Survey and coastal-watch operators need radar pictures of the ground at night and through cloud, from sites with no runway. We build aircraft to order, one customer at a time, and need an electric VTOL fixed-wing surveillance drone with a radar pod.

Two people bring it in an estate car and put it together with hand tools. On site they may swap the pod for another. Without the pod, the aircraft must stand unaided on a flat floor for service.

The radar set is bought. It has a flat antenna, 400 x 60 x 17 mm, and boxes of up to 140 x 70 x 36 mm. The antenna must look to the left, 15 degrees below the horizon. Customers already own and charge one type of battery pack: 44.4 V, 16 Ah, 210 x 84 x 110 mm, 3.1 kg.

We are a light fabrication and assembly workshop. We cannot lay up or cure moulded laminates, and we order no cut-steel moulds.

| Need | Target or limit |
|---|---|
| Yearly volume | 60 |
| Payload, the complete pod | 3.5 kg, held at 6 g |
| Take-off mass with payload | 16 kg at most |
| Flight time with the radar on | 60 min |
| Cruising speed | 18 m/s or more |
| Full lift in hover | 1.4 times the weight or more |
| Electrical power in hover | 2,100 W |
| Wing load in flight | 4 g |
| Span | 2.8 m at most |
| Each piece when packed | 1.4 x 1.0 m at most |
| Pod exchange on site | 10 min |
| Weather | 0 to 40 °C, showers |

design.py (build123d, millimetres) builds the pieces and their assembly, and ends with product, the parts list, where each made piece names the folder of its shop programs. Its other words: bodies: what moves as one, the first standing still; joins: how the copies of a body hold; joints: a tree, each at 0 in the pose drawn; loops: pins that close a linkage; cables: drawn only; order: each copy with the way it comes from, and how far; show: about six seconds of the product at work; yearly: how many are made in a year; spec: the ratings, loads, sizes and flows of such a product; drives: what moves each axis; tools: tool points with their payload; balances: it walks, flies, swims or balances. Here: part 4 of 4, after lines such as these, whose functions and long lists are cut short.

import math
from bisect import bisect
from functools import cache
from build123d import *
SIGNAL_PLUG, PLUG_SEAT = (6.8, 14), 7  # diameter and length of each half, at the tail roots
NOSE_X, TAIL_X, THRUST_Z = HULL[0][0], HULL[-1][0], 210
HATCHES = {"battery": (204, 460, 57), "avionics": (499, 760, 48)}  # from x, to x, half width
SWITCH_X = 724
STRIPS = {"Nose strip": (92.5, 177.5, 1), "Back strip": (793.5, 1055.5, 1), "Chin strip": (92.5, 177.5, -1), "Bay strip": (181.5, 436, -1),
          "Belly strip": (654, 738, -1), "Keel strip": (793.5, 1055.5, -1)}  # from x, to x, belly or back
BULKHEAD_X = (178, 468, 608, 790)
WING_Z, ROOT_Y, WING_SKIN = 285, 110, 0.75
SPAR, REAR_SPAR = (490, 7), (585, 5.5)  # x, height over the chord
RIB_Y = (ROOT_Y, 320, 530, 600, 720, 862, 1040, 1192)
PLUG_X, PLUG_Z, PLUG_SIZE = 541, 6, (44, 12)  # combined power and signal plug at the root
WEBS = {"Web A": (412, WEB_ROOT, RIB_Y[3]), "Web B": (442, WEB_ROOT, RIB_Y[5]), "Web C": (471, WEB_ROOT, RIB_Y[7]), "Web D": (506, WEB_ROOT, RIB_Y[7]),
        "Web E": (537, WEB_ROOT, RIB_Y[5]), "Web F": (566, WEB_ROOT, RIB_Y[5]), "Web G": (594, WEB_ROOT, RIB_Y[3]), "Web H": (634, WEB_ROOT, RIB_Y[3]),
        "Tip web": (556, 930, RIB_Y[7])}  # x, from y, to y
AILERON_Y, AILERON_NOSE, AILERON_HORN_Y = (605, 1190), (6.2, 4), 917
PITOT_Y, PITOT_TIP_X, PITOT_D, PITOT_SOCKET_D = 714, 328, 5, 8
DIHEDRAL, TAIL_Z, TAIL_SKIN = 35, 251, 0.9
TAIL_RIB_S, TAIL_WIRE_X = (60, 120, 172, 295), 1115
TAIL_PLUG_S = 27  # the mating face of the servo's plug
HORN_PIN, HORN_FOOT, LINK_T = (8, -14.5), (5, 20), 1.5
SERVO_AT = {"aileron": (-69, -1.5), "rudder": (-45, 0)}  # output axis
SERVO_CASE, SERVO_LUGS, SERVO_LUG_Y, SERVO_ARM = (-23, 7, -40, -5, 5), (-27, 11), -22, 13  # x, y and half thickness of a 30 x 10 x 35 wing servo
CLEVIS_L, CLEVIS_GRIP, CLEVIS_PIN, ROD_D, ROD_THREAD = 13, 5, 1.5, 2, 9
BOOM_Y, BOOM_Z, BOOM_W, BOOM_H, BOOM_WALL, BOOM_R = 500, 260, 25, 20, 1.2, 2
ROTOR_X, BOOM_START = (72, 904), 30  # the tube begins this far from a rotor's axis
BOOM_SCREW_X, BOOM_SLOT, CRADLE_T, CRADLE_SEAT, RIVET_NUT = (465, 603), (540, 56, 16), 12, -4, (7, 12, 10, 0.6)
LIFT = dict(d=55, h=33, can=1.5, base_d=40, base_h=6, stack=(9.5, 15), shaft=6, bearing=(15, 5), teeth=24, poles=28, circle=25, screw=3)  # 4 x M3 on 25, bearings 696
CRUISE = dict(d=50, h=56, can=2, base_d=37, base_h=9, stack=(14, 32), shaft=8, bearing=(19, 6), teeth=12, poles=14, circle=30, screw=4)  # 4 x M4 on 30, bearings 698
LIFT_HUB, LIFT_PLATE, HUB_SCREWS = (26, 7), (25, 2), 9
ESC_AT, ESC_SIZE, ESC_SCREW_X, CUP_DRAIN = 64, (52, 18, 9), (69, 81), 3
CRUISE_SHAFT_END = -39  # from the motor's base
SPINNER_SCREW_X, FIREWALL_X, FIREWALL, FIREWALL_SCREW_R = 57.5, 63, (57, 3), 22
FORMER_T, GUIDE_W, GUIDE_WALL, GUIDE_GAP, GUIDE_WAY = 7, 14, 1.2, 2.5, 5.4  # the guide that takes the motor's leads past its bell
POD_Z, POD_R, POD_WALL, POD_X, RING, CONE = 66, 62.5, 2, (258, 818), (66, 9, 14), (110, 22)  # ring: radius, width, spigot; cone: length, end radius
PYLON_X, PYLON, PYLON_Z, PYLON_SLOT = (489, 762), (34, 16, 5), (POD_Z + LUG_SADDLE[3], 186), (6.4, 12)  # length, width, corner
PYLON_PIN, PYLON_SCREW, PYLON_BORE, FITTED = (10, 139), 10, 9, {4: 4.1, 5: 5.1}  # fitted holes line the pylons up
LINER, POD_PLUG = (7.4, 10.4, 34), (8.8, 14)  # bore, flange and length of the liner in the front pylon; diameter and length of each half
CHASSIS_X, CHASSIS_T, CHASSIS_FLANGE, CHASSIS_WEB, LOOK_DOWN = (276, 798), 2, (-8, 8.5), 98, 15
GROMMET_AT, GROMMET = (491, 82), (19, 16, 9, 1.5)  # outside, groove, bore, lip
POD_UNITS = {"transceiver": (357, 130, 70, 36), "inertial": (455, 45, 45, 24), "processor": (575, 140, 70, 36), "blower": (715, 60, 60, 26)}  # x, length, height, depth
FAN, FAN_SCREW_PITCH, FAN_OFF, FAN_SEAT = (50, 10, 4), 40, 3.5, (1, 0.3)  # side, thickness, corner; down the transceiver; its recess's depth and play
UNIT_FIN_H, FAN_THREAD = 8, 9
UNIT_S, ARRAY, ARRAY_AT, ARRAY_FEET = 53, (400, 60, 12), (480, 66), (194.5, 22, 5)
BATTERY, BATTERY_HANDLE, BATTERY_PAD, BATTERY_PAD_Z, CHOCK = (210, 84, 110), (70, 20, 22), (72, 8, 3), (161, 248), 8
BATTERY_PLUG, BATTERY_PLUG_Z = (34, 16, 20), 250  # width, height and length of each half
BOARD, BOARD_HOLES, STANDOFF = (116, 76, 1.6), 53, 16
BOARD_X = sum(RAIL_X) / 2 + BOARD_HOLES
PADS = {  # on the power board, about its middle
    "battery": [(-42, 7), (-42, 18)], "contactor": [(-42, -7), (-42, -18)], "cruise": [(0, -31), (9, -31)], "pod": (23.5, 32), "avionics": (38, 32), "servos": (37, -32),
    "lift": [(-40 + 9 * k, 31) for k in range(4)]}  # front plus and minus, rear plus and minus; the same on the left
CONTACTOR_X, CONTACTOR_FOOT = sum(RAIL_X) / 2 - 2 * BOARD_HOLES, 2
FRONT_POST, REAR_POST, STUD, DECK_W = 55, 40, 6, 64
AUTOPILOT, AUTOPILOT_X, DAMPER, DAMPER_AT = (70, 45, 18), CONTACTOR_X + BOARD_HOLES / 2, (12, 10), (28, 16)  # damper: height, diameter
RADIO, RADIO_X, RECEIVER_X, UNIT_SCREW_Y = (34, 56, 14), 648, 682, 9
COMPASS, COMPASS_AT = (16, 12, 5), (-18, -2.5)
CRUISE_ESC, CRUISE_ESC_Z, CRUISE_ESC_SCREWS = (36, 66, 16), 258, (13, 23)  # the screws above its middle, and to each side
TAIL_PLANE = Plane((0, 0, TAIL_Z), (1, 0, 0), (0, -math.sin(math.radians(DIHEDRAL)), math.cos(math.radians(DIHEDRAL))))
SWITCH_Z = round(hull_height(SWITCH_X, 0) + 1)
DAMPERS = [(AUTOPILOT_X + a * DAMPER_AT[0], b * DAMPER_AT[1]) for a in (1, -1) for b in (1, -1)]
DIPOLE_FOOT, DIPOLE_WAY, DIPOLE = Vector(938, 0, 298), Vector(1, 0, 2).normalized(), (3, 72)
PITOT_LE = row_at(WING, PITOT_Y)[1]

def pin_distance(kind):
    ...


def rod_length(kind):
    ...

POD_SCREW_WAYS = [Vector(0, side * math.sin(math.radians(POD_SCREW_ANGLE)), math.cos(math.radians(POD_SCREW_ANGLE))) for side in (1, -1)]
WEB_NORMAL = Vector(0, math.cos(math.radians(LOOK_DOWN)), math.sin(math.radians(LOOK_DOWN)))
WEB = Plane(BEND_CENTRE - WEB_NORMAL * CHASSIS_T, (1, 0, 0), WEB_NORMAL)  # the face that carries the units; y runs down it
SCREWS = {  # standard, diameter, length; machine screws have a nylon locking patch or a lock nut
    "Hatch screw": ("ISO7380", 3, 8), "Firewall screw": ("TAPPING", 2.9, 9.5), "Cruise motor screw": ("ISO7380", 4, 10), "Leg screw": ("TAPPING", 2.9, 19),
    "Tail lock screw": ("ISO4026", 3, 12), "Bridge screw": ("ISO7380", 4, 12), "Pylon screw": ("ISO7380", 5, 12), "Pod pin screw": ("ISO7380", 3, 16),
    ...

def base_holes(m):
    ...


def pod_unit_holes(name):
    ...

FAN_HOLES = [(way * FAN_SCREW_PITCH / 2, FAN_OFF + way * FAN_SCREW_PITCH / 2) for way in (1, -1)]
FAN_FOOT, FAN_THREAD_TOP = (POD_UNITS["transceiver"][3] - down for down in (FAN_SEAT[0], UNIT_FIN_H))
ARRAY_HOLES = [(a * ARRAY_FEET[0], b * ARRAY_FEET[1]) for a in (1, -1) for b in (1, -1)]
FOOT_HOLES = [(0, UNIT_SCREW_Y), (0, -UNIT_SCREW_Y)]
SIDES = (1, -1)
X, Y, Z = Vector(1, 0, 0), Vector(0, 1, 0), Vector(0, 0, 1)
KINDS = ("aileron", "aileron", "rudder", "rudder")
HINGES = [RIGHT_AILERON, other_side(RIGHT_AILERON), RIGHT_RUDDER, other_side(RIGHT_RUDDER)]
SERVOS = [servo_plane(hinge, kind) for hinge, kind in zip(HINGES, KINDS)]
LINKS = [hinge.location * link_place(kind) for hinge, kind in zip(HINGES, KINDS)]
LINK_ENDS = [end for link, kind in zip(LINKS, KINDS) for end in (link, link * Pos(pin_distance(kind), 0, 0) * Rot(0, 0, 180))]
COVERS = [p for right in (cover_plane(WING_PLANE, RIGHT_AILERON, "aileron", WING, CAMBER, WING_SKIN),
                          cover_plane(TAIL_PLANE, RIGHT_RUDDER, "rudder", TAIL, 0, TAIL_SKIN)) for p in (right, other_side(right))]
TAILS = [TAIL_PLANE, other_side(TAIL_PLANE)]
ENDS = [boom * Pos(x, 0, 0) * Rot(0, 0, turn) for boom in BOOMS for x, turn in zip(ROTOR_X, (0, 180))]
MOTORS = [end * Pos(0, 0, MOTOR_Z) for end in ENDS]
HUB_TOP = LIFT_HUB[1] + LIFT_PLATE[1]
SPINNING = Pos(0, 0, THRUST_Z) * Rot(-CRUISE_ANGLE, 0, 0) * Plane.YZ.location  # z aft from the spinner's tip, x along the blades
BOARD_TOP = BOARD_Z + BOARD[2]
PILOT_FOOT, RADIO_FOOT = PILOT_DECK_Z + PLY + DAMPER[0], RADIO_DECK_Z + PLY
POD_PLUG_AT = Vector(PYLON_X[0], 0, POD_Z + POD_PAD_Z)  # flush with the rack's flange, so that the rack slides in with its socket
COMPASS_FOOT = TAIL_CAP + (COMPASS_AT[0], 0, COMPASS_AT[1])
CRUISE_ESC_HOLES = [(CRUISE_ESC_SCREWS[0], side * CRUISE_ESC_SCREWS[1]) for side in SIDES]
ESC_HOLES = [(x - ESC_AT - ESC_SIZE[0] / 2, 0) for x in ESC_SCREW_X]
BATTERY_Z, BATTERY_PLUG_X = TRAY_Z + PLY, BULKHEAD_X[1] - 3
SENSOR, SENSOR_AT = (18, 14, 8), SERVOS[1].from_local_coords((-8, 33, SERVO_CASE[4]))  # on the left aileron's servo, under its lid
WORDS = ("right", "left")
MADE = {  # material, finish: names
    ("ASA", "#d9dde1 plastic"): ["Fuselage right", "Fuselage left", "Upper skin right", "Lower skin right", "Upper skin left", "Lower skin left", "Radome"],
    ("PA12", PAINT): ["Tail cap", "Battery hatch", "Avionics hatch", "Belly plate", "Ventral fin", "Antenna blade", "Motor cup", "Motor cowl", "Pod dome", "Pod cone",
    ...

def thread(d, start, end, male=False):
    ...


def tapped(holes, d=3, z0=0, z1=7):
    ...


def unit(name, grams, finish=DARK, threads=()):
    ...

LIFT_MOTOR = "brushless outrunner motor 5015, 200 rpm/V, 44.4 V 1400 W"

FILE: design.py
CRUISE_UNIT = "brushless outrunner motor 4330 with magnetic encoder, 220 rpm/V, 44.4 V 1200 W"
SERVO = "thin wing servo 30 x 10 x 35, 7.4 V, 1.0 N m, steel gears"
LIFT_SHAFT_END = LIFT["h"] + HUB_TOP + 6
BOUGHT = {
    **{name: {"bought": f"{standard} {'' if standard == 'TAPPING' else 'M'}{d}x{length}", "finish": "stainless steel"} for name, (standard, d, length) in SCREWS.items()},
    "Spinner screw": {"bought": "ISO10642 M3x6", "finish": "blackened steel"},
    **{name: {"bought": "INSERT M3x4"} for name in ("Hatch insert", "Tail insert", "Cone insert")}, "Cup insert": {"bought": "INSERT M3x3"},
    "Joiner insert": {"bought": "INSERT M4x6"}, "Clinch nut": {"bought": "CLINCH M3"}, "Rail nut": {"bought": "CLINCH M3"}, "Clevis pin": {"bought": "ISO2338 1.5x4"},
    "Propeller nut": unit("self-locking cap nut DIN 986 M6, nylon lock ring", 3, "stainless steel", tapped([(0, 0)], 6, 0, 7.2)),
    "Cable liner": unit("flanged insulating bush 9 x 34", 1),
    "Lock nut": {"bought": "ISO4032 M2"}, "Bridge nut": {"bought": "ISO10511 M4"}, "Cruise nut": {"bought": "ISO7040 M8"},
    "Cruise washer": {"bought": "ISO7089 M8"}, "Switch nut": {"bought": "ISO4035 M6"},
    **{name: {**unit(kind, grams, "black rubber"), "material": "rubber"} for name, kind, grams in (
        ("Grommet", "rubber grommet for a 16 mm hole", 1), ("Boom grommet", "oval rubber grommet for a 56 x 16 slot", 1),
        ("Blanking plug", "rubber blanking plug for a 10 mm hole", 0.3))},
    **{f"{name.title()} hatch seal": {**unit("self-adhesive EPDM sponge tape 3 x 3, extra soft, 10 kPa at 25%", 1, "black foam"), "material": "foam"} for name in HATCHES},
    **{f"Seam tape {word}": {**unit("glass-fibre tape 25 mm, laid in epoxy", 12, "white fabric"), "material": "fabric"} for word in WORDS},
    "Rivet nut": unit("blind rivet nut M5, aluminium", 0.8, "aluminium", tapped([(0, 0)], 5, 0.6, -RIVET_NUT[1])),
    "Clevis": unit("steel clevis M2", 0.8, "blackened steel", [thread(2, (CLEVIS_L, 0, 0), (CLEVIS_L - CLEVIS_GRIP - 1.5, 0, 0))]),
    **{name: unit(f"hexagon standoff M3 x {high}, aluminium, male and female", round(high * 0.055, 1), "aluminium",
                  [thread(3, (0, 0, 0), (0, 0, -STUD), True), *tapped([(0, 0)], 3, high, high - 7)])
       for name, high in (("Standoff", STANDOFF), ("Front post", FRONT_POST), ("Rear post", REAR_POST))},
    "Damper": unit("silicone gel bobbin mount M3, 10 x 12, male and female, 0.5 N/mm", 2, "black rubber",  # the autopilot swings at 29 Hz, a third of the rotors' speed
                   [thread(3, (0, 0, 0), (0, 0, -STUD), True), *tapped([(0, 0)], 3, DAMPER[0], DAMPER[0] / 2)]),
    "Lift stator": unit(LIFT_MOTOR, 80, "blackened steel", tapped(base_holes(LIFT), 3, 0, LIFT["base_h"])), "Lift winding": unit(LIFT_MOTOR, 48, "copper"),
    "Lift bearing": unit(LIFT_MOTOR, 3.7, "steel"), "Lift shaft clip": unit(LIFT_MOTOR, 0.3, "blackened steel"),
    "Lift rotor": unit(LIFT_MOTOR, 85, "blackened steel", [*tapped([(0, HUB_SCREWS), (0, -HUB_SCREWS)], 3, LIFT["h"], LIFT["h"] - 6),
                                                           thread(6, (0, 0, LIFT_SHAFT_END - 8), (0, 0, LIFT_SHAFT_END), True)]),
    "Cruise stator": unit(CRUISE_UNIT, 125, "blackened steel", tapped(base_holes(CRUISE), 4, 0, CRUISE["base_h"])), "Cruise winding": unit(CRUISE_UNIT, 65, "copper"),
    "Cruise bearing": unit(CRUISE_UNIT, 7, "steel"), "Cruise encoder": unit(CRUISE_UNIT, 3, "green"),
    "Cruise rotor": unit(CRUISE_UNIT, 125, "blackened steel", [thread(8, (0, 0, -22), (0, 0, CRUISE_SHAFT_END), True)]),
    "Anticlockwise propeller": unit("carbon propeller 17 x 5.8, anticlockwise", 27), "Clockwise propeller": unit("carbon propeller 17 x 5.8, clockwise", 27),
    "Cruise propeller": unit("carbon propeller 20 x 10", 62),
    "Lift controller": unit("brushless motor controller 12S, 40 A, 60 A peak, leads with bullet plugs", 22, threads=tapped(ESC_HOLES)),
    "Cruise controller": unit("brushless motor controller 12S, 60 A, current limit set to 30 A, with encoder input and propeller parking, leads with bullet plugs", 62,
                              threads=tapped(CRUISE_ESC_HOLES)),
    "Servo case": unit(SERVO, 26, "aluminium"), "Servo output": unit(SERVO, 2, "blackened steel"),
    "Battery": unit("lithium battery pack 12S, 44.4 V 16 Ah, 160 A, with protection board, 175 A fuse, thermistor and handle", 3100, "#27456e plastic"),
    "Battery strap": {**unit("hook-and-loop strap 20 mm", 8, "black fabric"), "material": "fabric"},
    "Battery socket": unit("QS10 socket, 180 A", 22), "Battery plug": unit("QS10-S anti-spark plug, 180 A", 24),
    "Root socket": unit("combined socket, 4 x 40 A and 8 signal pins", 14), "Root plug": unit("combined plug, 4 x 40 A and 8 signal pins", 14),
    "Signal socket": unit("round connector, socket, 8 pins of 2 A", 1.5), "Signal plug": unit("round connector, plug, 8 pins of 2 A", 1.5),
    "Pod socket": unit("round push-pull connector, socket, 12 pins of 2 A", 3), "Pod plug": unit("round push-pull connector, plug, 12 pins of 2 A", 3),
    "Contactor": unit("solid-state contactor 60 V 200 A, with precharge and soft start", 65),
    "Branch fuse": unit("blade fuse 40 A, for 58 V DC or more, in a holder for circuit boards", 3),
    "Arming switch": unit("sealed toggle switch IP67, 60 V 1 A, M6 bush", 5, threads=[thread(6, (0, 0, 0), (0, 0, 8), True)]),
    "Autopilot": unit("autopilot with inertial sensors, barometer, two supply inputs and two servo rails, 5 V 3 W", 60, "#d8772a plastic", tapped([(x - AUTOPILOT_X, y) for x, y in DAMPERS])),
    "Data radio": unit("data radio 2.4 GHz with Ethernet and serial ports, 5 V 4 W", 35, "aluminium", tapped(FOOT_HOLES)), "Dipole": unit("sleeve dipole antenna 2.4 GHz", 3, "brass"),
    "Satellite receiver": unit("satellite receiver on a mast, 5 V 1 W", 35, threads=tapped(FOOT_HOLES)), "Compass": unit("three-axis compass, CAN, 5 V 0.1 W", 3),
    "Air probe": unit("pitot-static tube 5 mm", 5, "blackened steel"), "Airspeed sensor": unit("airspeed sensor 5 V", 4),
    "Inertial unit": unit("inertial navigation unit 12 V 2 W", 70, "#b8342a paint", tapped(pod_unit_holes("inertial"))),
    "Radar transceiver": unit("imaging radar transceiver, X band, with transmit inhibit, 44.4 V 45 W", 560, "aluminium",
                              tapped(pod_unit_holes("transceiver")) + tapped(FAN_HOLES, 3, FAN_THREAD_TOP, FAN_THREAD_TOP - FAN_THREAD)),
    "Transceiver fan": unit("fan 50 x 50 x 10, 12 V 1.6 W, 7 l/s free, 47 Pa shut", 18),
    "Radar processor": unit("embedded computer with storage and Ethernet, 44.4 V 30 W, with a 12 V output", 460, "#33373d paint", tapped(pod_unit_holes("processor"))),
    "Pod blower": unit("heat sink with fan 60 mm, 12 V 2 W", 85, threads=tapped(pod_unit_holes("blower"))),
    "Radar antenna": unit("patch array antenna 400 x 60, X band", 360, "#c9a648 plastic", tapped(ARRAY_HOLES, 3, 0, ARRAY_FEET[2]))}
PIECES = {**{name: {"folder": name.lower().replace(" ", "_"), "material": material, "finish": finish} for (material, finish), names in MADE.items()
             for name in names}, **BOUGHT}
PIECES["Aileron pushrod"]["threads"], PIECES["Rudder pushrod"]["threads"] = (
    [thread(2, (0, 0, 0), (0, 0, ROD_THREAD), True), thread(2, (0, 0, rod_length(kind)), (0, 0, rod_length(kind) - ROD_THREAD), True)] for kind in ("aileron", "rudder"))


def n(name, *numbers):
    return [f"{name}-{k}" for k in numbers or (1,)]


def share(name, k, each):
    """The copies that belong to the k-th of several like groups."""
    return n(name, *range(each * (k - 1) + 1, each * k + 1))


# ---------------------------------------------------------------- what moves
LIFTS = ("front right", "rear right", "front left", "rear left")
PROPELLERS = ("Anticlockwise propeller-1", "Clockwise propeller-1", "Clockwise propeller-2", "Anticlockwise propeller-2")
CONTROLS = ("right aileron", "left aileron", "right ruddervator", "left ruddervator")
FLAPS = [*([f"Inner aileron {word}-1", f"Outer aileron {word}-1"] for word in WORDS), *([f"Ruddervator {word}-1"] for word in WORDS)]
PUSHRODS = n("Aileron pushrod", 1, 2) + n("Rudder pushrod", 1, 2)
THROW = {"aileron": 20, "rudder": 25}


def servo_angle(kind, throw):
    """The arm's angle that sets the surface to throw."""
    a = math.radians(throw)
    dx, dz = (HORN_PIN[0] * math.cos(a) + HORN_PIN[1] * math.sin(a) - SERVO_AT[kind][0], HORN_PIN[1] * math.cos(a) - HORN_PIN[0] * math.sin(a) - SERVO_AT[kind][1])
    reach = math.hypot(dx, dz)
    return round(math.degrees(math.acos((SERVO_ARM ** 2 + reach ** 2 - pin_distance(kind) ** 2) / (2 * SERVO_ARM * reach)) - math.atan2(dz, dx)) - 90, 1)


BODIES = {"airframe": n("Fuselage right"), "cruise rotor": [*(f"{name}-1" for name in ("Cruise rotor", "Backplate", "Cruise propeller", "Cruise washer",
                                                                                       "Cruise nut", "Spinner")), *n("Spinner screw", 1, 2)]}
JOINTS = [{"name": "cruise", "type": "hinge", "on": "airframe", "moves": "cruise rotor", "at": [NOSE_X, 0, THRUST_Z], "axis": [-1, 0, 0]}]
# A lift rotor gives 33 N at 5,450 rpm and 0.73 N m, which is the hover, and 58 N at 7,200 rpm: 1.7 times the weight for all four.
# The cruise controller's current limit is the peak torque: it gives 39 N standing, and cruise at 21 m/s takes 5,100 rpm and 0.8 N m.
# For take-off and landing that controller turns the propeller level, by the motor's encoder, and holds it there.
DRIVES = [{"joint": "cruise", "by": ["Cruise stator-1", "Cruise rotor-1"], "rated": 0.9, "peak": 1.3, "speed": 8500 * 6}]
LOOPS = []
for k, name in enumerate(LIFTS, 1):
    BODIES[f"{name} rotor"] = [*(f"{part}-{k}" for part in ("Lift rotor", "Lift shaft clip", "Propeller plate", "Propeller nut")), PROPELLERS[k - 1],
                               *share("Propeller screw", k, 2)]
    JOINTS.append({"name": f"{name} lift", "type": "hinge", "on": "airframe", "moves": f"{name} rotor", "at": list(MOTORS[k - 1].position), "axis": [0, 0, 1]})
    DRIVES.append({"joint": f"{name} lift", "by": [f"Lift stator-{k}", f"Lift rotor-{k}"], "rated": 0.85, "peak": 1.3, "speed": 7200 * 6})
for k, (name, kind, hinge) in enumerate(zip(CONTROLS, KINDS, HINGES), 1):
    axis = list(hinge.y_dir)
    BODIES.update({name: [*FLAPS[k - 1], f"Horn-{k}"], f"{name} arm": [f"Servo output-{k}"],
                   f"{name} rod": [PUSHRODS[k - 1], *(copy for part in ("Clevis", "Clevis pin", "Lock nut") for copy in share(part, k, 2))]})
    JOINTS += [{"name": f"{name} servo", "type": "hinge", "on": "airframe", "moves": f"{name} arm", "at": list(SERVOS[k - 1].origin), "axis": axis,
                "range": [servo_angle(kind, way * THROW[kind]) for way in (-1, 1)]},
               {"name": f"{name} rod", "type": "hinge", "on": f"{name} arm", "moves": f"{name} rod", "at": list(LINK_ENDS[2 * k - 2].position), "axis": axis},
               {"name": name, "type": "hinge", "on": "airframe", "moves": name, "at": list(hinge.origin), "axis": axis, "range": [-THROW[kind], THROW[kind]]}]
    LOOPS.append({"between": [f"{name} rod", name], "at": list(LINK_ENDS[2 * k - 1].position), "axis": axis})
    DRIVES.append({"joint": f"{name} servo", "by": [f"Servo case-{k}", f"Servo output-{k}"], "rated": 0.3, "peak": 1.0, "speed": 400})


# ---------------------------------------------------------------- joins
def joined(how, firsts, seconds):
    return [[a, b, how] for a in firsts for b in seconds]


HALVES, BULKHEADS = n("Fuselage right") + n("Fuselage left"), [f"{name} bulkhead-1" for name in ("Nose", "Main", "Spar", "Rear")]
SOCKET_TUBES = n("Main socket") + n("Rear socket")
JOINS = [
    [*HALVES, "glue"],
    *joined("glue", [*BULKHEADS, *(f"{name}-1" for name in ("Nose former", "Tail former", "Tail cap", "Battery hatch frame", "Avionics hatch frame", "Belly plate",
                                                            "Ventral fin", "Antenna blade", *STRIPS))], HALVES),
    *joined("glue", n("Battery pad", 1, 2), BULKHEADS[:1]), ["Battery chock-1", "Battery tray-1", "glue"], ["Compass-1", "Tail cap-1", "glue"],
    *([f"{name.title()} hatch seal-1", f"{name.title()} hatch frame-1", "glue"] for name in HATCHES), ["Lead guide-1", "Cruise stator-1", "glue"],
    *joined("glue", n("Battery tray"), BULKHEADS[:2]), *joined("glue", n("Side frame", 1, 2), BULKHEADS[1:3] + SOCKET_TUBES),
    *joined("glue", n("Longeron", 1, 2), BULKHEADS[1:] + n("Tail former")), *joined("glue", n("Payload rail", 1, 2), BULKHEADS[1:]),
    ["Fin sole-1", "Ventral fin-1", "glue"], ["Dipole-1", "Antenna blade-1", "glue"], ["Main joiner-1", "Main socket-1", "glue"], ["Rear joiner-1", "Rear socket-1", "glue"],
    ["Battery socket-1", "Main bulkhead-1", "glue"], *joined("glue", n("Joiner end", 1, 2), n("Main joiner")),
    *joined("glue", n("Signal socket", 1, 2), n("Tail former")), ["Pod socket-1", "Pod chassis-1", "glue"], ["Pod plug-1", "Pod socket-1", "press"],
    ["Cable liner-1", "Pylon-1", "glue"], ["Grommet-1", "Pod chassis-1", "snap"],
    *joined("glue", n("Branch fuse", 1, 2, 3, 4, 5), n("Power board")),  # soldered too
    ["Battery plug-1", "Battery socket-1", "press"], *joined("tie", n("Battery strap", 1, 2), n("Battery") + n("Battery tray")),
    *joined("press", n("Hatch insert", 1, 2), n("Battery hatch frame")), *joined("press", n("Hatch insert", 3, 4), n("Avionics hatch frame")),
    *joined("press", n("Tail insert", 1, 2), n("Tail former")),
    *joined("glue", n("Probe socket"), n("Probe rib", 2) + n("Air probe")), ["Airspeed sensor-1", "Servo case-2", "glue"],
    ["Lug gasket-1", "Front lug-1", "glue"], ["Lug gasket-2", "Rear lug-1", "glue"],
    ["Pod dome-1", "Pod ring-1", "glue"], *joined("press", n("Cone insert", 1, 2), n("Pod cone")),
    *joined("press", n("Clinch nut", 1, 2, 3, 4), n("Pod chassis"))]
for k, word in enumerate(WORDS, 1):
    skins, wing_ribs = [f"Upper skin {word}-1", f"Lower skin {word}-1"], [f"{name}-{k}" for name in RIBS]
    JOINS += [
        *joined("glue", [f"{name} {word}-1" for name in ("Leg", "Leg pad", "Root fairing")], [f"Fuselage {word}-1"]), [f"Leg sole-{k}", f"Leg {word}-1", "glue"],
        *joined("glue", [f"Leg pad {word}-1"], [BULKHEADS[0], "Battery tray-1"]),
        *joined("glue", [*SOCKET_TUBES, f"Root socket-{k}"], [f"Root fairing {word}-1"]),
        [*skins, "glue"], *joined("glue", [*wing_ribs, f"Hinge spar-{k}", f"Seam tape {word}-1", *(f"{name}-{k}" for name in WEBS)], skins),
        *joined("glue", [f"Hinge spar-{k}"], wing_ribs[4:7]), *joined("glue", [f"Root yoke-{k}"], [f"Main spar-{k}", f"Rear spar-{k}", wing_ribs[0]]),
        *joined("snap", share("Blanking plug", k, 3), skins[:1]), [f"Boom grommet-{k}", f"Boom-{k}", "snap"],
        *joined("glue", [f"Main spar-{k}"], [*wing_ribs[:4], f"Boom cradle-{k}", f"Spar bush-{k}"]),
        *joined("glue", [f"Rear spar-{k}"], [*wing_ribs[:3], f"Boom cradle-{k}"]),
        *joined("glue", [f"Outer spar-{k}"], [*wing_ribs[4:7], f"Spar bush-{k}"]), [f"Root plug-{k}", wing_ribs[0], "glue"], [f"Aileron wire-{k}", wing_ribs[7], "glue"],
        *joined("glue", [f"Servo frame {word}-1", f"Servo cover-{k}", f"Saddle {word}-1"], skins[1:]), [*FLAPS[k - 1], "glue"],
        *joined("crimp", share("Rivet nut", k, 2), [f"Boom-{k}"]), *joined("glue", share("Collar", k, 2), [f"Boom-{k}"]),
        *joined("press", n("Rail nut", *range(k, 9, 2)), [f"Payload rail-{k}"]), [f"Joiner insert-{k}", f"Joiner end-{k}", "press"],
        *joined("glue", [*share("Tail rod", k, 2), f"Tail tip {word}-1", f"Rudder wire-{k}", f"Servo cover-{k + 2}", f"Signal plug-{k}"], [f"Tail panel {word}-1"])]
for k in (1, 2, 3, 4):
    JOINS += [[f"Horn-{k}", FLAPS[k - 1][0], "glue"], *joined("press", share("Cup insert", k, 2), [f"Motor cup-{k}"])]
JOINS += [[f"Clevis pin-{k}", f"Clevis-{k}", "press"] for k in range(1, 9)]


# ---------------------------------------------------------------- order of assembly
def put(names, way=None, travel=40):
    names = [names] if isinstance(names, str) else names
    return {"put": names, **({"from": list(way), "travel": travel} if way else {})}


def group(name, *steps):
    return {"group": name, "steps": list(steps)}


def linkage_steps(k):
    hinge, outward = HINGES[k - 1], HINGES[k - 1].y_dir * SIDES[(k - 1) % 2]
    along = LINKS[k - 1].x_axis.direction
    return [group(f"pushrod {k}", put(PUSHRODS[k - 1]), *(put(f"{part}-{2 * k - end}", along * (1 - 2 * end), 10) for end in (1, 0) for part in ("Lock nut", "Clevis"))),
            put(f"@pushrod {k}", -hinge.z_dir, 20), put(share("Clevis pin", k, 2), outward, 6), put(f"Servo cover-{k}", -COVERS[k - 1].z_dir, 20)]


def wing_steps(k):
    word, out = WORDS[k - 1], Y * SIDES[k - 1]
    rib = [f"{name}-{k}" for name in RIBS]
    ends = [step for e in (2 * k - 1, 2 * k) for away in [-X if e % 2 else X] for step in (
        put(f"Collar-{e}", away, 70), put(f"Lift controller-{e}", away, 100), put(share("Collar screw", e, 2), Z, 10),
        group(f"lift drive {e}", put([f"Lift stator-{e}", f"Lift winding-{e}", *share("Lift bearing", e, 2), f"Lift rotor-{e}", f"Lift shaft clip-{e}"]),
              put(f"Motor mount-{e}", -Z, 25), put(share("Lift motor screw", e, 4), -Z, 12)),
        put(f"@lift drive {e}", away, 40), put(share("Tongue screw", e, 2), Z, 12), group(f"cup {e}", put(f"Motor cup-{e}"), put(share("Cup insert", e, 2), Z, 25)),
        put(f"@cup {e}", -Z, 30), put(f"Motor cowl-{e}", Z, 40), put(share("Mount bolt", e, 2), Z, 28))]
    left = word == "left"
    return [
        group(f"{word} boom", put(f"Boom-{k}"), put(share("Rivet nut", k, 2), Z, 15), put(f"Boom grommet-{k}", Z, 10), *ends),
        group(f"{word} aileron", put(FLAPS[k - 1][0]), put(f"Horn-{k}", -Z, 10), put(FLAPS[k - 1][1], out, 12)),
        group(f"{word} wing frame", put(f"Main spar-{k}"), put(f"Boom cradle-{k}", out, 120), put(f"Rear spar-{k}", -out, 420), put(rib[1], -out, 220),
              put(f"Root yoke-{k}", -out, 20), put(rib[0], -out, 10),
              put(rib[2], out, 80), put(rib[3], out, 10), put(f"Spar bush-{k}", out, 100), put(f"Outer spar-{k}", out, 100),
              put(rib[4], out, 330), put(rib[5], out, 190), put(rib[6], out, 10), put(f"Hinge spar-{k}", Z, 15), put(rib[7], out, 10),
              put(f"Root plug-{k}", -out, 15)),
        group(f"{word} wing", put(f"Lower skin {word}-1"), put(f"Seam tape {word}-1", Z, 30), put(f"@{word} wing frame", Z, 40),
              *[put("Probe socket-1", X, 25)] * left, put([f"{name}-{k}" for name in WEBS], Z, 40), put(f"Servo frame {word}-1", Z, 30),
              put(f"@{word} aileron", X, 60), put(f"Aileron wire-{k}", out, 600), put(f"Upper skin {word}-1", Z, 30),
              put([f"Servo case-{k}", f"Servo output-{k}"], Z, 40), *[put("Airspeed sensor-1", Z, 20), put("Air probe-1", -X, 45)] * left,
              put(f"Wing lid {word}-1", Z, 20), put(share("Servo screw", k, 2), Z, 28), *linkage_steps(k),
              put(f"Saddle {word}-1", -Z, 25), put(f"@{word} boom", -Z, 30), put(share("Boom screw", k, 2), Z, 45)),
        put(f"@{word} wing", out, 210), put(f"Wing lock screw-{k}", Z, 20), put(share("Blanking plug", k, 3), Z, 10)]


def tail_steps(k):
    word, hinge, tail = WORDS[k - 1], HINGES[k + 1], TAILS[k - 1]
    out = tail.y_dir * SIDES[k - 1]
    return [
        group(f"{word} ruddervator", put(FLAPS[k + 1]), put(f"Horn-{k + 2}", -hinge.z_dir, 10)),
        group(f"{word} tail", put(f"Tail panel {word}-1"), put(f"Tail tip {word}-1", out, 12), put(share("Tail rod", k, 2), -out, 175), put(f"Signal plug-{k}", -out, 25),
              put(f"@{word} ruddervator", hinge.x_dir, 50),
              put(f"Rudder wire-{k}", -hinge.y_dir * SIDES[k - 1], 420), put([f"Servo case-{k + 2}", f"Servo output-{k + 2}"], hinge.z_dir, 30),
              put(f"Tail lid {word}-1", hinge.z_dir, 15), put(share("Servo screw", k + 2, 2), hinge.z_dir, 15), *linkage_steps(k + 2)),
        put(f"@{word} tail", out, 60), put(f"Tail lock screw-{k}", tail.z_dir, 22)]


def half_group(k):
    word, way = WORDS[k - 1], Vector(0, SIDES[k - 1], -1).normalized()
    return group(f"{word} half", put(f"Fuselage {word}-1"), put(f"Leg {word}-1", way, 20), put(f"Leg pad {word}-1", -way, 20),
                 put(share("Leg screw", k, 2), -way, 20), put(f"Leg sole-{k}", -Z, 10), *[put([f"{name}-1" for name in STRIPS], -Y, 30)] * (word == "right"))


ORDER = [
    group("tail former", put("Tail former-1"), *(put(f"Tail insert-{k}", TAILS[k - 1].z_dir, 12) for k in (1, 2)),
          *(put(f"Signal socket-{k}", TAILS[k - 1].y_dir * side, 22) for k, side in enumerate(SIDES, 1))),
    *(group(f"{word} rail", put(f"Payload rail-{k}"), put(n("Rail nut", *range(k, 9, 2)), -Z, 5)) for k, word in enumerate(WORDS, 1)),
    group("frame", put("Main bulkhead-1"), put("Battery tray-1", -X, 10), put("Nose bulkhead-1", -X, 10), put(n("Side frame", 1, 2), X, 10),
          put("Spar bulkhead-1", X, 10),
          put("@right rail", X, 340), put("@left rail", X, 340), put("Rear bulkhead-1", X, 10), put("Cruise controller-1", -X, 10),
          put(n("Controller screw", 1, 2), X, 12), put(n("Battery pad", 1, 2), X, 10), put("Battery chock-1", Z, 10),
          put(n("Pylon bridge", 1, 2), Z, 130), put(n("Bridge screw", 1, 2, 3, 4), Z, 14), put(n("Bridge nut", 1, 2, 3, 4), -Z, 9),
          put(n("Pylon", 1, 2), -Z, 60), put(n("Pylon screw", 1, 2, 3, 4), Z, 15), put("Cable liner-1", Z, 40), put("Battery socket-1", -X, 25),
          put("Contactor-1", Z, 130), put(n("Front post", 1, 2, 3, 4), Z, 10), put(n("Standoff", 1, 2, 3, 4), Z, 20),           group("power board", put("Power board-1"), put(n("Branch fuse", 1, 2, 3, 4, 5), Z, 10)), put("@power board", Z, 120),
          put(n("Rear post", 1, 2, 3, 4), Z, 10), put(n("Longeron", 1, 2), X, 330), put("@tail former", X, 10)),
    group("nose", put("Nose former-1"), put("Firewall-1", -X, 10), put(n("Firewall screw", 1, 2, 3, 4), -X, 12)),
    *(group(f"{name} hatch frame", put(f"{name.title()} hatch frame-1"), put(share("Hatch insert", k, 2), Z, 10), put(f"{name.title()} hatch seal-1", Z, 10))
      for k, name in enumerate(HATCHES, 1)),
    half_group(1), half_group(2),
    put("@right half"), put("@frame", -Y, 180), put("@nose", -Y, 90), put("@battery hatch frame", -Y, 130), put("@avionics hatch frame", -Y, 130),
    put("@left half", -Y, 100),
    group("tail cap", put("Tail cap-1"), put("Compass-1", Z, 15)), put("@tail cap", X, 30),
    put(SOCKET_TUBES, Y, 230), put("Belly plate-1", -Z, 30), put("Ventral fin-1", -Z, 30), put("Fin sole-1", -Z, 10),
    group("antenna", put("Antenna blade-1"), put("Dipole-1", -DIPOLE_WAY, 90)), put("@antenna", Z, 20),
    *(step for k, word in enumerate(WORDS, 1) for step in (put(f"Root fairing {word}-1", Y * SIDES[k - 1], 65), put(f"Root socket-{k}", Y * SIDES[k - 1], 20))),
    group("cruise motor", put(["Cruise stator-1", "Cruise winding-1", "Cruise encoder-1", *n("Cruise bearing", 1, 2), "Cruise rotor-1"]), put("Lead guide-1", -X, 100)),
    {"put": ["@cruise motor"], "path": [[240, 0, 0], [0, 0, 160]]},
    put(n("Cruise motor screw", 1, 2, 3, 4), -X, 12),
    group("autopilot", put("Autopilot-1"), put(n("Damper", 1, 2, 3, 4), -Z, 10), put("Autopilot deck-1", -Z, 10), put(n("Deck screw", 1, 2, 3, 4), -Z, 10)),
    {"put": ["@autopilot"], "path": [[0, 0, 6], [110, 0, 0], [0, 0, 90]]},
    group("radios", put("Radio deck-1"), put("Data radio-1", Z), put("Satellite receiver-1", Z), put(n("Deck screw", 5, 6, 7, 8), -Z, 10)),
    put("@radios", Z, 90), put(n("Post screw", *range(1, 9)), Z, 90),
    *(group(f"joiner end {k}", put(f"Joiner end-{k}"), put(f"Joiner insert-{k}", Z, 8)) for k in (1, 2)),
    group("joiner", put("Main joiner-1"), *(put(f"@joiner end {k}", Y * side, 22) for k, side in enumerate(SIDES, 1))),
    put("@joiner", Y, 430), put("Rear joiner-1", Y, 430), *wing_steps(1), *wing_steps(2), *tail_steps(1), *tail_steps(2),
    group("rack", put("Pod chassis-1"), {"put": n("Clinch nut", 1, 2, 3, 4), "path": [[0, 0, -3], [0, 30, 0]]}, put("Grommet-1", WEB_NORMAL, 10),
          put("Pod socket-1", Z, 20),
          put([f"{name}-1" for name in ("Inertial unit", "Radar transceiver", "Radar processor", "Pod blower")], WEB_NORMAL, 50),
          put(n("Rack screw", *range(1, 9)), -WEB_NORMAL, 10), put("Transceiver fan-1", WEB_NORMAL, 10), put(n("Fan screw", 1, 2), WEB_NORMAL, 28),
          put("Radar antenna-1", -WEB_NORMAL, 10), put(n("Rack screw", 9, 10, 11, 12), WEB_NORMAL, 10)),
    group("pod cone", put("Pod cone-1"), *(put(f"Cone insert-{k}", way, 8) for k, way in enumerate(POD_SCREW_WAYS, 1))),
    *(group(name.lower(), put(f"{name}-1"), put(f"Lug gasket-{k}", -Z, 10)) for k, name in enumerate(("Front lug", "Rear lug"), 1)),
    group("pod", put("Radome-1"), put("@rack", -X, 545), put("@front lug", Z, 15), put("@rear lug", Z, 15), put(n("Chassis screw", 1, 2, 3, 4), Z, 14),
          put("Pod ring-1", -X, 20), put("Pod dome-1", -X, 12), put("Pod plug-1", Z, 25),
          put("@pod cone", X, 20), *(put(n("Pod shell screw", k, k + 2), way, 10) for k, way in enumerate(POD_SCREW_WAYS, 1))),
    put("@pod", -Z, 20), put(n("Pod pin screw", 1, 2, 3, 4), Y, 18),
    {"put": n("Battery"), "path": [[0, 0, CHOCK + 1], [43, 0, 0], [0, 0, 180]]}, {"put": n("Battery strap", 1, 2), "in_place": "threaded"},
    {"put": n("Battery plug"), "path": [[-28, 0, 0], [0, 0, 100]]},
    put("Battery hatch-1", Z, 50), group("avionics hatch", put("Avionics hatch-1"), put("Arming switch-1", -Z, 20), put("Switch nut-1", Z, 16)),
    put("@avionics hatch", Z, 40), put(n("Hatch screw", 1, 2, 3, 4), Z, 12),
    put(list(PROPELLERS), Z, 20), put(n("Propeller plate", 1, 2, 3, 4), Z, 12), put(n("Propeller nut", 1, 2, 3, 4), Z, 10),
    put(n("Propeller screw", *range(1, 9)), Z, 18),
    put("Backplate-1", -X, 35), put("Cruise propeller-1", -X, 28), put("Cruise washer-1", -X, 16), put("Cruise nut-1", -X, 14), put("Spinner-1", -X, 40),
    *(put(f"Spinner screw-{k}", SPINNING.y_axis.direction * side, 8) for k, side in enumerate(SIDES, 1))]


# ---------------------------------------------------------------- cables
def cable(d, colour, *corners):
    """Straight runs between corners, which are rounded to over three diameters."""
    corners = [Vector(c) for c in corners]
    ways = [(b - a).normalized() for a, b in zip(corners, corners[1:])]
    stations = [(corners[0], ways[0])]
    for corner, before, after in zip(corners[1:], ways, ways[1:]):
        reach = 3.2 * d * math.tan(math.radians(before.get_angle(after)) / 2)
        stations += [(corner - before * reach, before), (corner + after * reach, after)]
    stations.append((corners[-1], ways[-1]))
    return {"d": d, "finish": f"{colour} rubber", "through": [["airframe", [round(v, 2) for v in p], [round(v, 4) for v in way]] for p, way in stations]}


POLES = ("red", "black")
PLUG_H, BOOM_FLOOR = WING_Z + PLUG_Z, BOOM_Z - 5.5
ESC_END = [x + way * (ESC_AT + ESC_SIZE[0]) for x, way in zip(ROTOR_X, (1, -1))]
ESC_X, ESC_FOOT = BULKHEAD_X[0] - CRUISE_ESC[2] / 2, CRUISE_ESC_Z - CRUISE_ESC[0] / 2

GUIDE_X, GUIDE_Z = FIREWALL_X + FIREWALL[1] + FORMER_T / 2, THRUST_Z - 32.5
POWER_LANES, SIGNAL_LANES, SERVO_LANE = [PLUG_X + x for x in (-19, -14.5, 5, 9.5)], (PLUG_X - 10, PLUG_X + 13.5), PLUG_X + 16.5  # between the webs
PILOT_FRONT, PILOT_REAR, PILOT_Z = AUTOPILOT_X - AUTOPILOT[0] / 2, AUTOPILOT_X + AUTOPILOT[0] / 2, PILOT_FOOT + AUTOPILOT[2] / 2


def pad(x, y, z=BOARD_TOP):
    return BOARD_X + x, y, z


def along_boom(end, x, y):
    """From the slot, under the rivet nut and up to the front (0) or rear (1) controller."""
    way, z = SIDES[end], BOOM_Z + BOOM_H / 2 - BOOM_WALL - ESC_SIZE[2] / 2
    return (x, y, BOOM_FLOOR), (ESC_END[end] + 50 * way, y, BOOM_FLOOR), (ESC_END[end] + 15 * way, y, z), (ESC_END[end], y, z)


def side_cables(side):
    runs, tail, servo = [], TAIL_PLANE, SERVOS[2]
    for k, (x, y) in enumerate(PADS["lift"]):
        lane, z, across = POWER_LANES[k], 216 + 4 * k, BOOM_Y - 4 * (1 - k % 2)
        runs += [(3.6, POLES[k % 2], pad(x, y), pad(x, y + 3, z), (lane, y + 3, z), (lane, 62, z), (lane, 62, PLUG_H), (lane, ROOT_Y - 13.2, PLUG_H)),
                 (3.6, POLES[k % 2], (lane, ROOT_Y + 12, PLUG_H), (lane, 400, PLUG_H), (lane, across, PLUG_H - 2), *along_boom(k // 2, lane, across))]
    lane = SERVO_LANE
    runs += [(4, "grey", (lane, AUTOPILOT[1] / 2, PILOT_Z + 3), (lane, 45, PILOT_Z + 3), (lane, 72, PLUG_H), (lane, ROOT_Y - 13.2, PLUG_H)),
             *((2, "white", (x, ROOT_Y + 12, PLUG_H), (x, BOOM_Y + 4, PLUG_H - 1), *along_boom(end, x, BOOM_Y + 4)) for end, x in enumerate(SIGNAL_LANES))]
    servo_leads = [[(lane, ROOT_Y + 12, PLUG_H), (lane, 600, PLUG_H - 1), (lane - 5, AILERON_HORN_Y + SERVO_CASE[2], PLUG_H - 3)],
                   [(PILOT_REAR, 14, PILOT_Z + 2), (800, 20, PILOT_Z + 2), (1020, 6, TAIL_Z - 17), (TAIL_WIRE_X - 22, 6, TAIL_Z - 17),
                    *(tail.from_local_coords((TAIL_WIRE_X, s, 0)) for s in (5, TAIL_PLUG_S - SIGNAL_PLUG[1]))],
                   [*(tail.from_local_coords((TAIL_WIRE_X, s, 0)) for s in (TAIL_PLUG_S + SIGNAL_PLUG[1], 180)),
                    *(servo.from_local_coords((-16, SERVO_CASE[2] - gap, 0)) for gap in (12, 0))]]
    runs += [(1.2, colour, *(Vector(corner) + Z * 1.4 * (k - 1) for corner in lead)) for lead in servo_leads for k, colour in enumerate(("black", "red", "orange"))]
    return [cable(d, colour, *((x, side * y, z) for x, y, z in corners)) for d, colour, *corners in runs]


def web(x, s, out):
    return WEB.from_local_coords((x, s, out)) + Z * POD_Z


def unit_end(name, way):
    return POD_UNITS[name][0] + way * POD_UNITS[name][1] / 2


def through_deck(plug, y, lane):
    """From a plug on the power board, up through the radio deck's window and forward to the autopilot."""
    x = PADS[plug][0]
    return pad(*PADS[plug]), pad(*PADS[plug], 212), pad(x, y, 232), pad(x, y, PILOT_Z + 4), (606, y, PILOT_Z + 4), (592, lane, PILOT_Z), (PILOT_REAR, lane, PILOT_Z)


def from_pod(x, y, z):
    """From the pod's plug up the front pylon. 60 mm of slack above it let the plug be mated before the pod is lifted into the forks."""
    return POD_PLUG_AT + (x, y, POD_PLUG[1]), (PYLON_X[0] + x, y, z)


# Rails and what they feed:
#   44.4 V battery, 160 A pack with its fuse: 180 A anti-spark plug, two 8 AWG leads, shunt on the power board. It gives 47 A in hover, 77 A in transition,
#     and 141 A for seconds with all five motors at their limits.
#   44.4 V motor bus: through the 200 A contactor, which precharges the controllers before it closes, and which the arming switch or the autopilot's stop output
#     opens. A 12 AWG pair goes from a 40 A fuse on the power board to each of the five controllers (27 A peak for lift, 30 A for cruise), the lift pairs through the root plugs; three phase leads go
#     on to each motor, and a signal lead comes from the autopilot. The cruise motor's encoder has a lead to its controller.
#   44.4 V pod branch, 2 A, fused and filtered, ahead of the contactor, so that the pod runs while the drives are disarmed. Three leads share the 12-pin plug in the
#     front pylon: this supply (4 pins), Ethernet to the data radio (4 pins), and position, time pulse and transmit inhibit from the autopilot (4 pins). They go on
#     as one cable to the processor, which feeds transceiver, inertial unit and both fans.
#   7.4 V, two regulators of 5 A, each with its fuse: one for the ailerons and one for the ruddervators (2.5 A a servo at stall), through a 10 A plug, the
#     autopilot's two servo rails and the plugs at the wing and tail roots.
#   5 V, 5 A regulator with its fuse, 1.7 A: autopilot, and from it radio, satellite receiver, compass and airspeed sensor. The autopilot's second input
#     hangs on the ruddervators' rail.
CABLES = [
    *side_cables(1), *side_cables(-1),
    *(cable(2.5, "black", *((end * Pos(x, y, 1)).position for x in (ESC_AT, LIFT["base_d"] / 2 - 0.2))) for end in ENDS for y in (-3, 0, 3)),
    *(run for colour, pole, (x, y) in zip(POLES, (-8, 8), PADS["battery"]) for top in [BATTERY_Z + BATTERY[2]] for run in (
        cable(6, colour, (360, pole, top), (360, pole, top + 24), (406, pole, top + 24), (406, pole, BATTERY_PLUG_Z), (BATTERY_PLUG_X - BATTERY_PLUG[2], pole, BATTERY_PLUG_Z)),
        cable(6, colour, (BATTERY_PLUG_X + BATTERY_PLUG[2], pole, BATTERY_PLUG_Z), (496, pole, BATTERY_PLUG_Z), (520, y, 224), pad(x, y, 224), pad(x, y)))),
    *(cable(5, "red", pad(x, y), pad(x, y, 224), (CONTACTOR_X + 50, y, 224), (CONTACTOR_X + 50, y, PYLON_Z[1] + 20)) for x, y in PADS["contactor"]),
    *(cable(3.6, colour, pad(x, y), pad(x, y, 217 + 5 * k), pad(x, -56, 217 + 5 * k), (570, -56, 203 + 5 * k), (260, -52, 203 + 5 * k),
            (ESC_X - 3, -52, 203 + 5 * k), (ESC_X - 3, -23 - 5 * k, 203 + 5 * k), (ESC_X - 3, -23 - 5 * k, ESC_FOOT))
      for k, (colour, (x, y)) in enumerate(zip(POLES, PADS["cruise"]))),
    cable(2, "white", (PILOT_FRONT, -14, PILOT_Z), (500, -26, PILOT_Z), (500, -26, 226), (486, -55, 213), (260, -52, 213), (ESC_X, -52, 213), (ESC_X, -44, CRUISE_ESC_Z - 6),
          (ESC_X, -CRUISE_ESC[1] / 2, CRUISE_ESC_Z - 6)),
    *(cable(2.8, colour, (ESC_X, 20 + y, ESC_FOOT), (ESC_X, 20 + y, 186), (140, y, GUIDE_Z), (GUIDE_X, y, GUIDE_Z), (GUIDE_X, y, THRUST_Z - 18.2))
      for y, colour in ((-4.5, "black"), (-1.5, "black"), (1.5, "black"), (4.5, "grey"))),  # three phases and the encoder, in the lead guide
    cable(2, "yellow", (CONTACTOR_X + 20, 12.5, PYLON_Z[1] + 20), (CONTACTOR_X + 20, 12.5, PILOT_FOOT)),
    cable(2, "yellow", (SWITCH_X, 0, SWITCH_Z - 16), (SWITCH_X, 0, 229), (CONTACTOR_X + 30, 0, 229), (CONTACTOR_X + 30, 0, PYLON_Z[1] + 20)),
    cable(4, "grey", *through_deck("avionics", 12, 6)), cable(4, "red", *through_deck("servos", -11, -10)),
    cable(2, "green", (PILOT_REAR, 7, PILOT_Z - 4), (800, 7, PILOT_Z - 4), (1020, 0, TAIL_Z - 17), (1140, 0, TAIL_Z - 17), COMPASS_FOOT + (-20, 0, 2.5),
          COMPASS_FOOT + (-COMPASS[0] / 2, 0, 2.5)),
    cable(2.4, "grey", (RADIO_X - RADIO[0] / 2, -6, RADIO_FOOT + 8), (PILOT_REAR, -6, PILOT_Z - 2)),
    cable(2.4, "grey", (RECEIVER_X - 4, 0, PILOT_Z + 4), (PILOT_REAR, -2, PILOT_Z + 2)),
    cable(2.4, "black", (RADIO_X + RADIO[0] / 2, -17, RADIO_FOOT + 7), (720, -17, RADIO_FOOT + 7), (800, -10, 262), DIPOLE_FOOT - DIPOLE_WAY * 38, DIPOLE_FOOT),
    cable(2, "blue", (PLUG_X + 19, -ROOT_Y - 12, PLUG_H), (PLUG_X + 19, -630, PLUG_H - 1), (PLUG_X + 19, -840, PLUG_H + 1), SENSOR_AT + (-4, SENSOR[1] / 2, 3)),
    *(cable(2.5, "clear", *((x, -PITOT_Y + 1.3 * side, WING_Z + z) for x, z in ((PITOT_LE + 29, 0), (450, 0), (475, -4), (498, -4), (510, 0.5), (522 + 1.4 * side, 0.5))),
            (522 + 1.4 * side, -RIB_Y[5], WING_Z + 3), (522 + 1.4 * side, SENSOR_AT.Y + 3 * side, SENSOR_AT.Z + 4), SENSOR_AT + (-SENSOR[0] / 2, 3 * side, 4))
      for side in SIDES),  # total and static pressure
    cable(3.2, "black", *from_pod(0, 1.8, 207), (PYLON_X[0], 56, 207), (570, 58, 207), pad(PADS["pod"][0], 62, 222), pad(*PADS["pod"], 222), pad(*PADS["pod"])),
    cable(3, "blue", *from_pod(1.7, -1.2, 232), (505, -21, 236), (586, -21, 236), (602, -21, RADIO_FOOT + 8), (RADIO_X - RADIO[0] / 2, -21, RADIO_FOOT + 8)),
    cable(2.4, "grey", *from_pod(-1.7, -1.2, PILOT_Z), (PILOT_FRONT, -1.2, PILOT_Z)),
    cable(5, "black", POD_PLUG_AT - Z * POD_PLUG[1], (PYLON_X[0] - 1, 4, POD_Z + 28), (unit_end("processor", -1), 12, POD_Z + 26)),
    *(cable(4, "grey", web(unit_end(a, 1), UNIT_S + 12, out), web(unit_end(b, -1), UNIT_S + 12, out))
      for a, b, out in (("transceiver", "processor", 27), ("inertial", "processor", 12), ("processor", "blower", 12))),
    cable(2.4, "grey", *(web(x, UNIT_S + FAN_OFF, FAN_FOOT + FAN[1] / 2) for x in (POD_UNITS["transceiver"][0] + FAN[0] / 2, unit_end("inertial", 1))),
          *(web(unit_end("processor", -1) - gap, UNIT_S + FAN_OFF, 22) for gap in (12, 0))),  # the fan's two cores
    cable(2.5, "black", web(unit_end("transceiver", 1), GROMMET_AT[1], 14), web(*GROMMET_AT, 14), web(*GROMMET_AT, -CHASSIS_T - ARRAY_FEET[2]))]


def rotors(turns):
    return {f"{name} lift": 360 * turns * hand for name, hand in zip(LIFTS, (1, -1, -1, 1))}


def steer(*throws):
    return {f"{name} servo": servo_angle(kind, throw * 0.98) for name, kind, throw in zip(CONTROLS, KINDS, throws)}


product = {
    "name": "VTOL fixed-wing surveillance drone with radar pod",
    "yearly": 60,
    "pieces": PIECES,
    "bodies": BODIES,
    "joins": JOINS,
    "joints": JOINTS,
    "loops": LOOPS,
    "drives": DRIVES,
    "tools": [{"on": "Pylon-1", "at": [PYLON_X[0], 0, PYLON_PIN[1]], "payload_kg": 3.5}],
    "balances": True,
    "cables": CABLES,
    "order": ORDER,
    "show": [
        {"move": rotors(4), "seconds": 1.6, "steady": True},
        {"move": {**rotors(6), "cruise": 720}, "seconds": 1, "steady": True},
        {"move": {"cruise": 1440, **steer(20, -20, 25, 25)}, "seconds": 1, "steady": True},
        {"move": {"cruise": 2520, **steer(-20, 20, -25, -25)}, "seconds": 1.4, "steady": True},
        {"move": {"cruise": 3240, **steer(0, 0, 25, -25)}, "seconds": 1, "steady": True},
        {"move": {"cruise": 3600, **steer(0, 0, 0, 0)}, "seconds": 0.6, "steady": True}],
    "spec": {
        "grams": 12000,
        "volts": 44.4, "watts": 2100,
        "size": [1334, 2508, 508],
        "loads": [  # full thrust of a lift rotor and of the cruise propeller, a wing's lift at 4 g, the pod at 6 g
            {"on": "Motor mount-1", "newtons": 58, "way": [0, 0, 1]}, {"on": "Firewall-1", "newtons": 45, "way": [-1, 0, 0]},
            *({"on": f"Main spar-{k}", "newtons": 250, "way": [0, 0, 1], "at": [SPAR[0], side * RIB_Y[3], WING_Z + SPAR[1]]} for k, side in enumerate(SIDES, 1)),
            {"on": "Pod chassis-1", "newtons": 206, "way": [0, 0, -1]}]}}
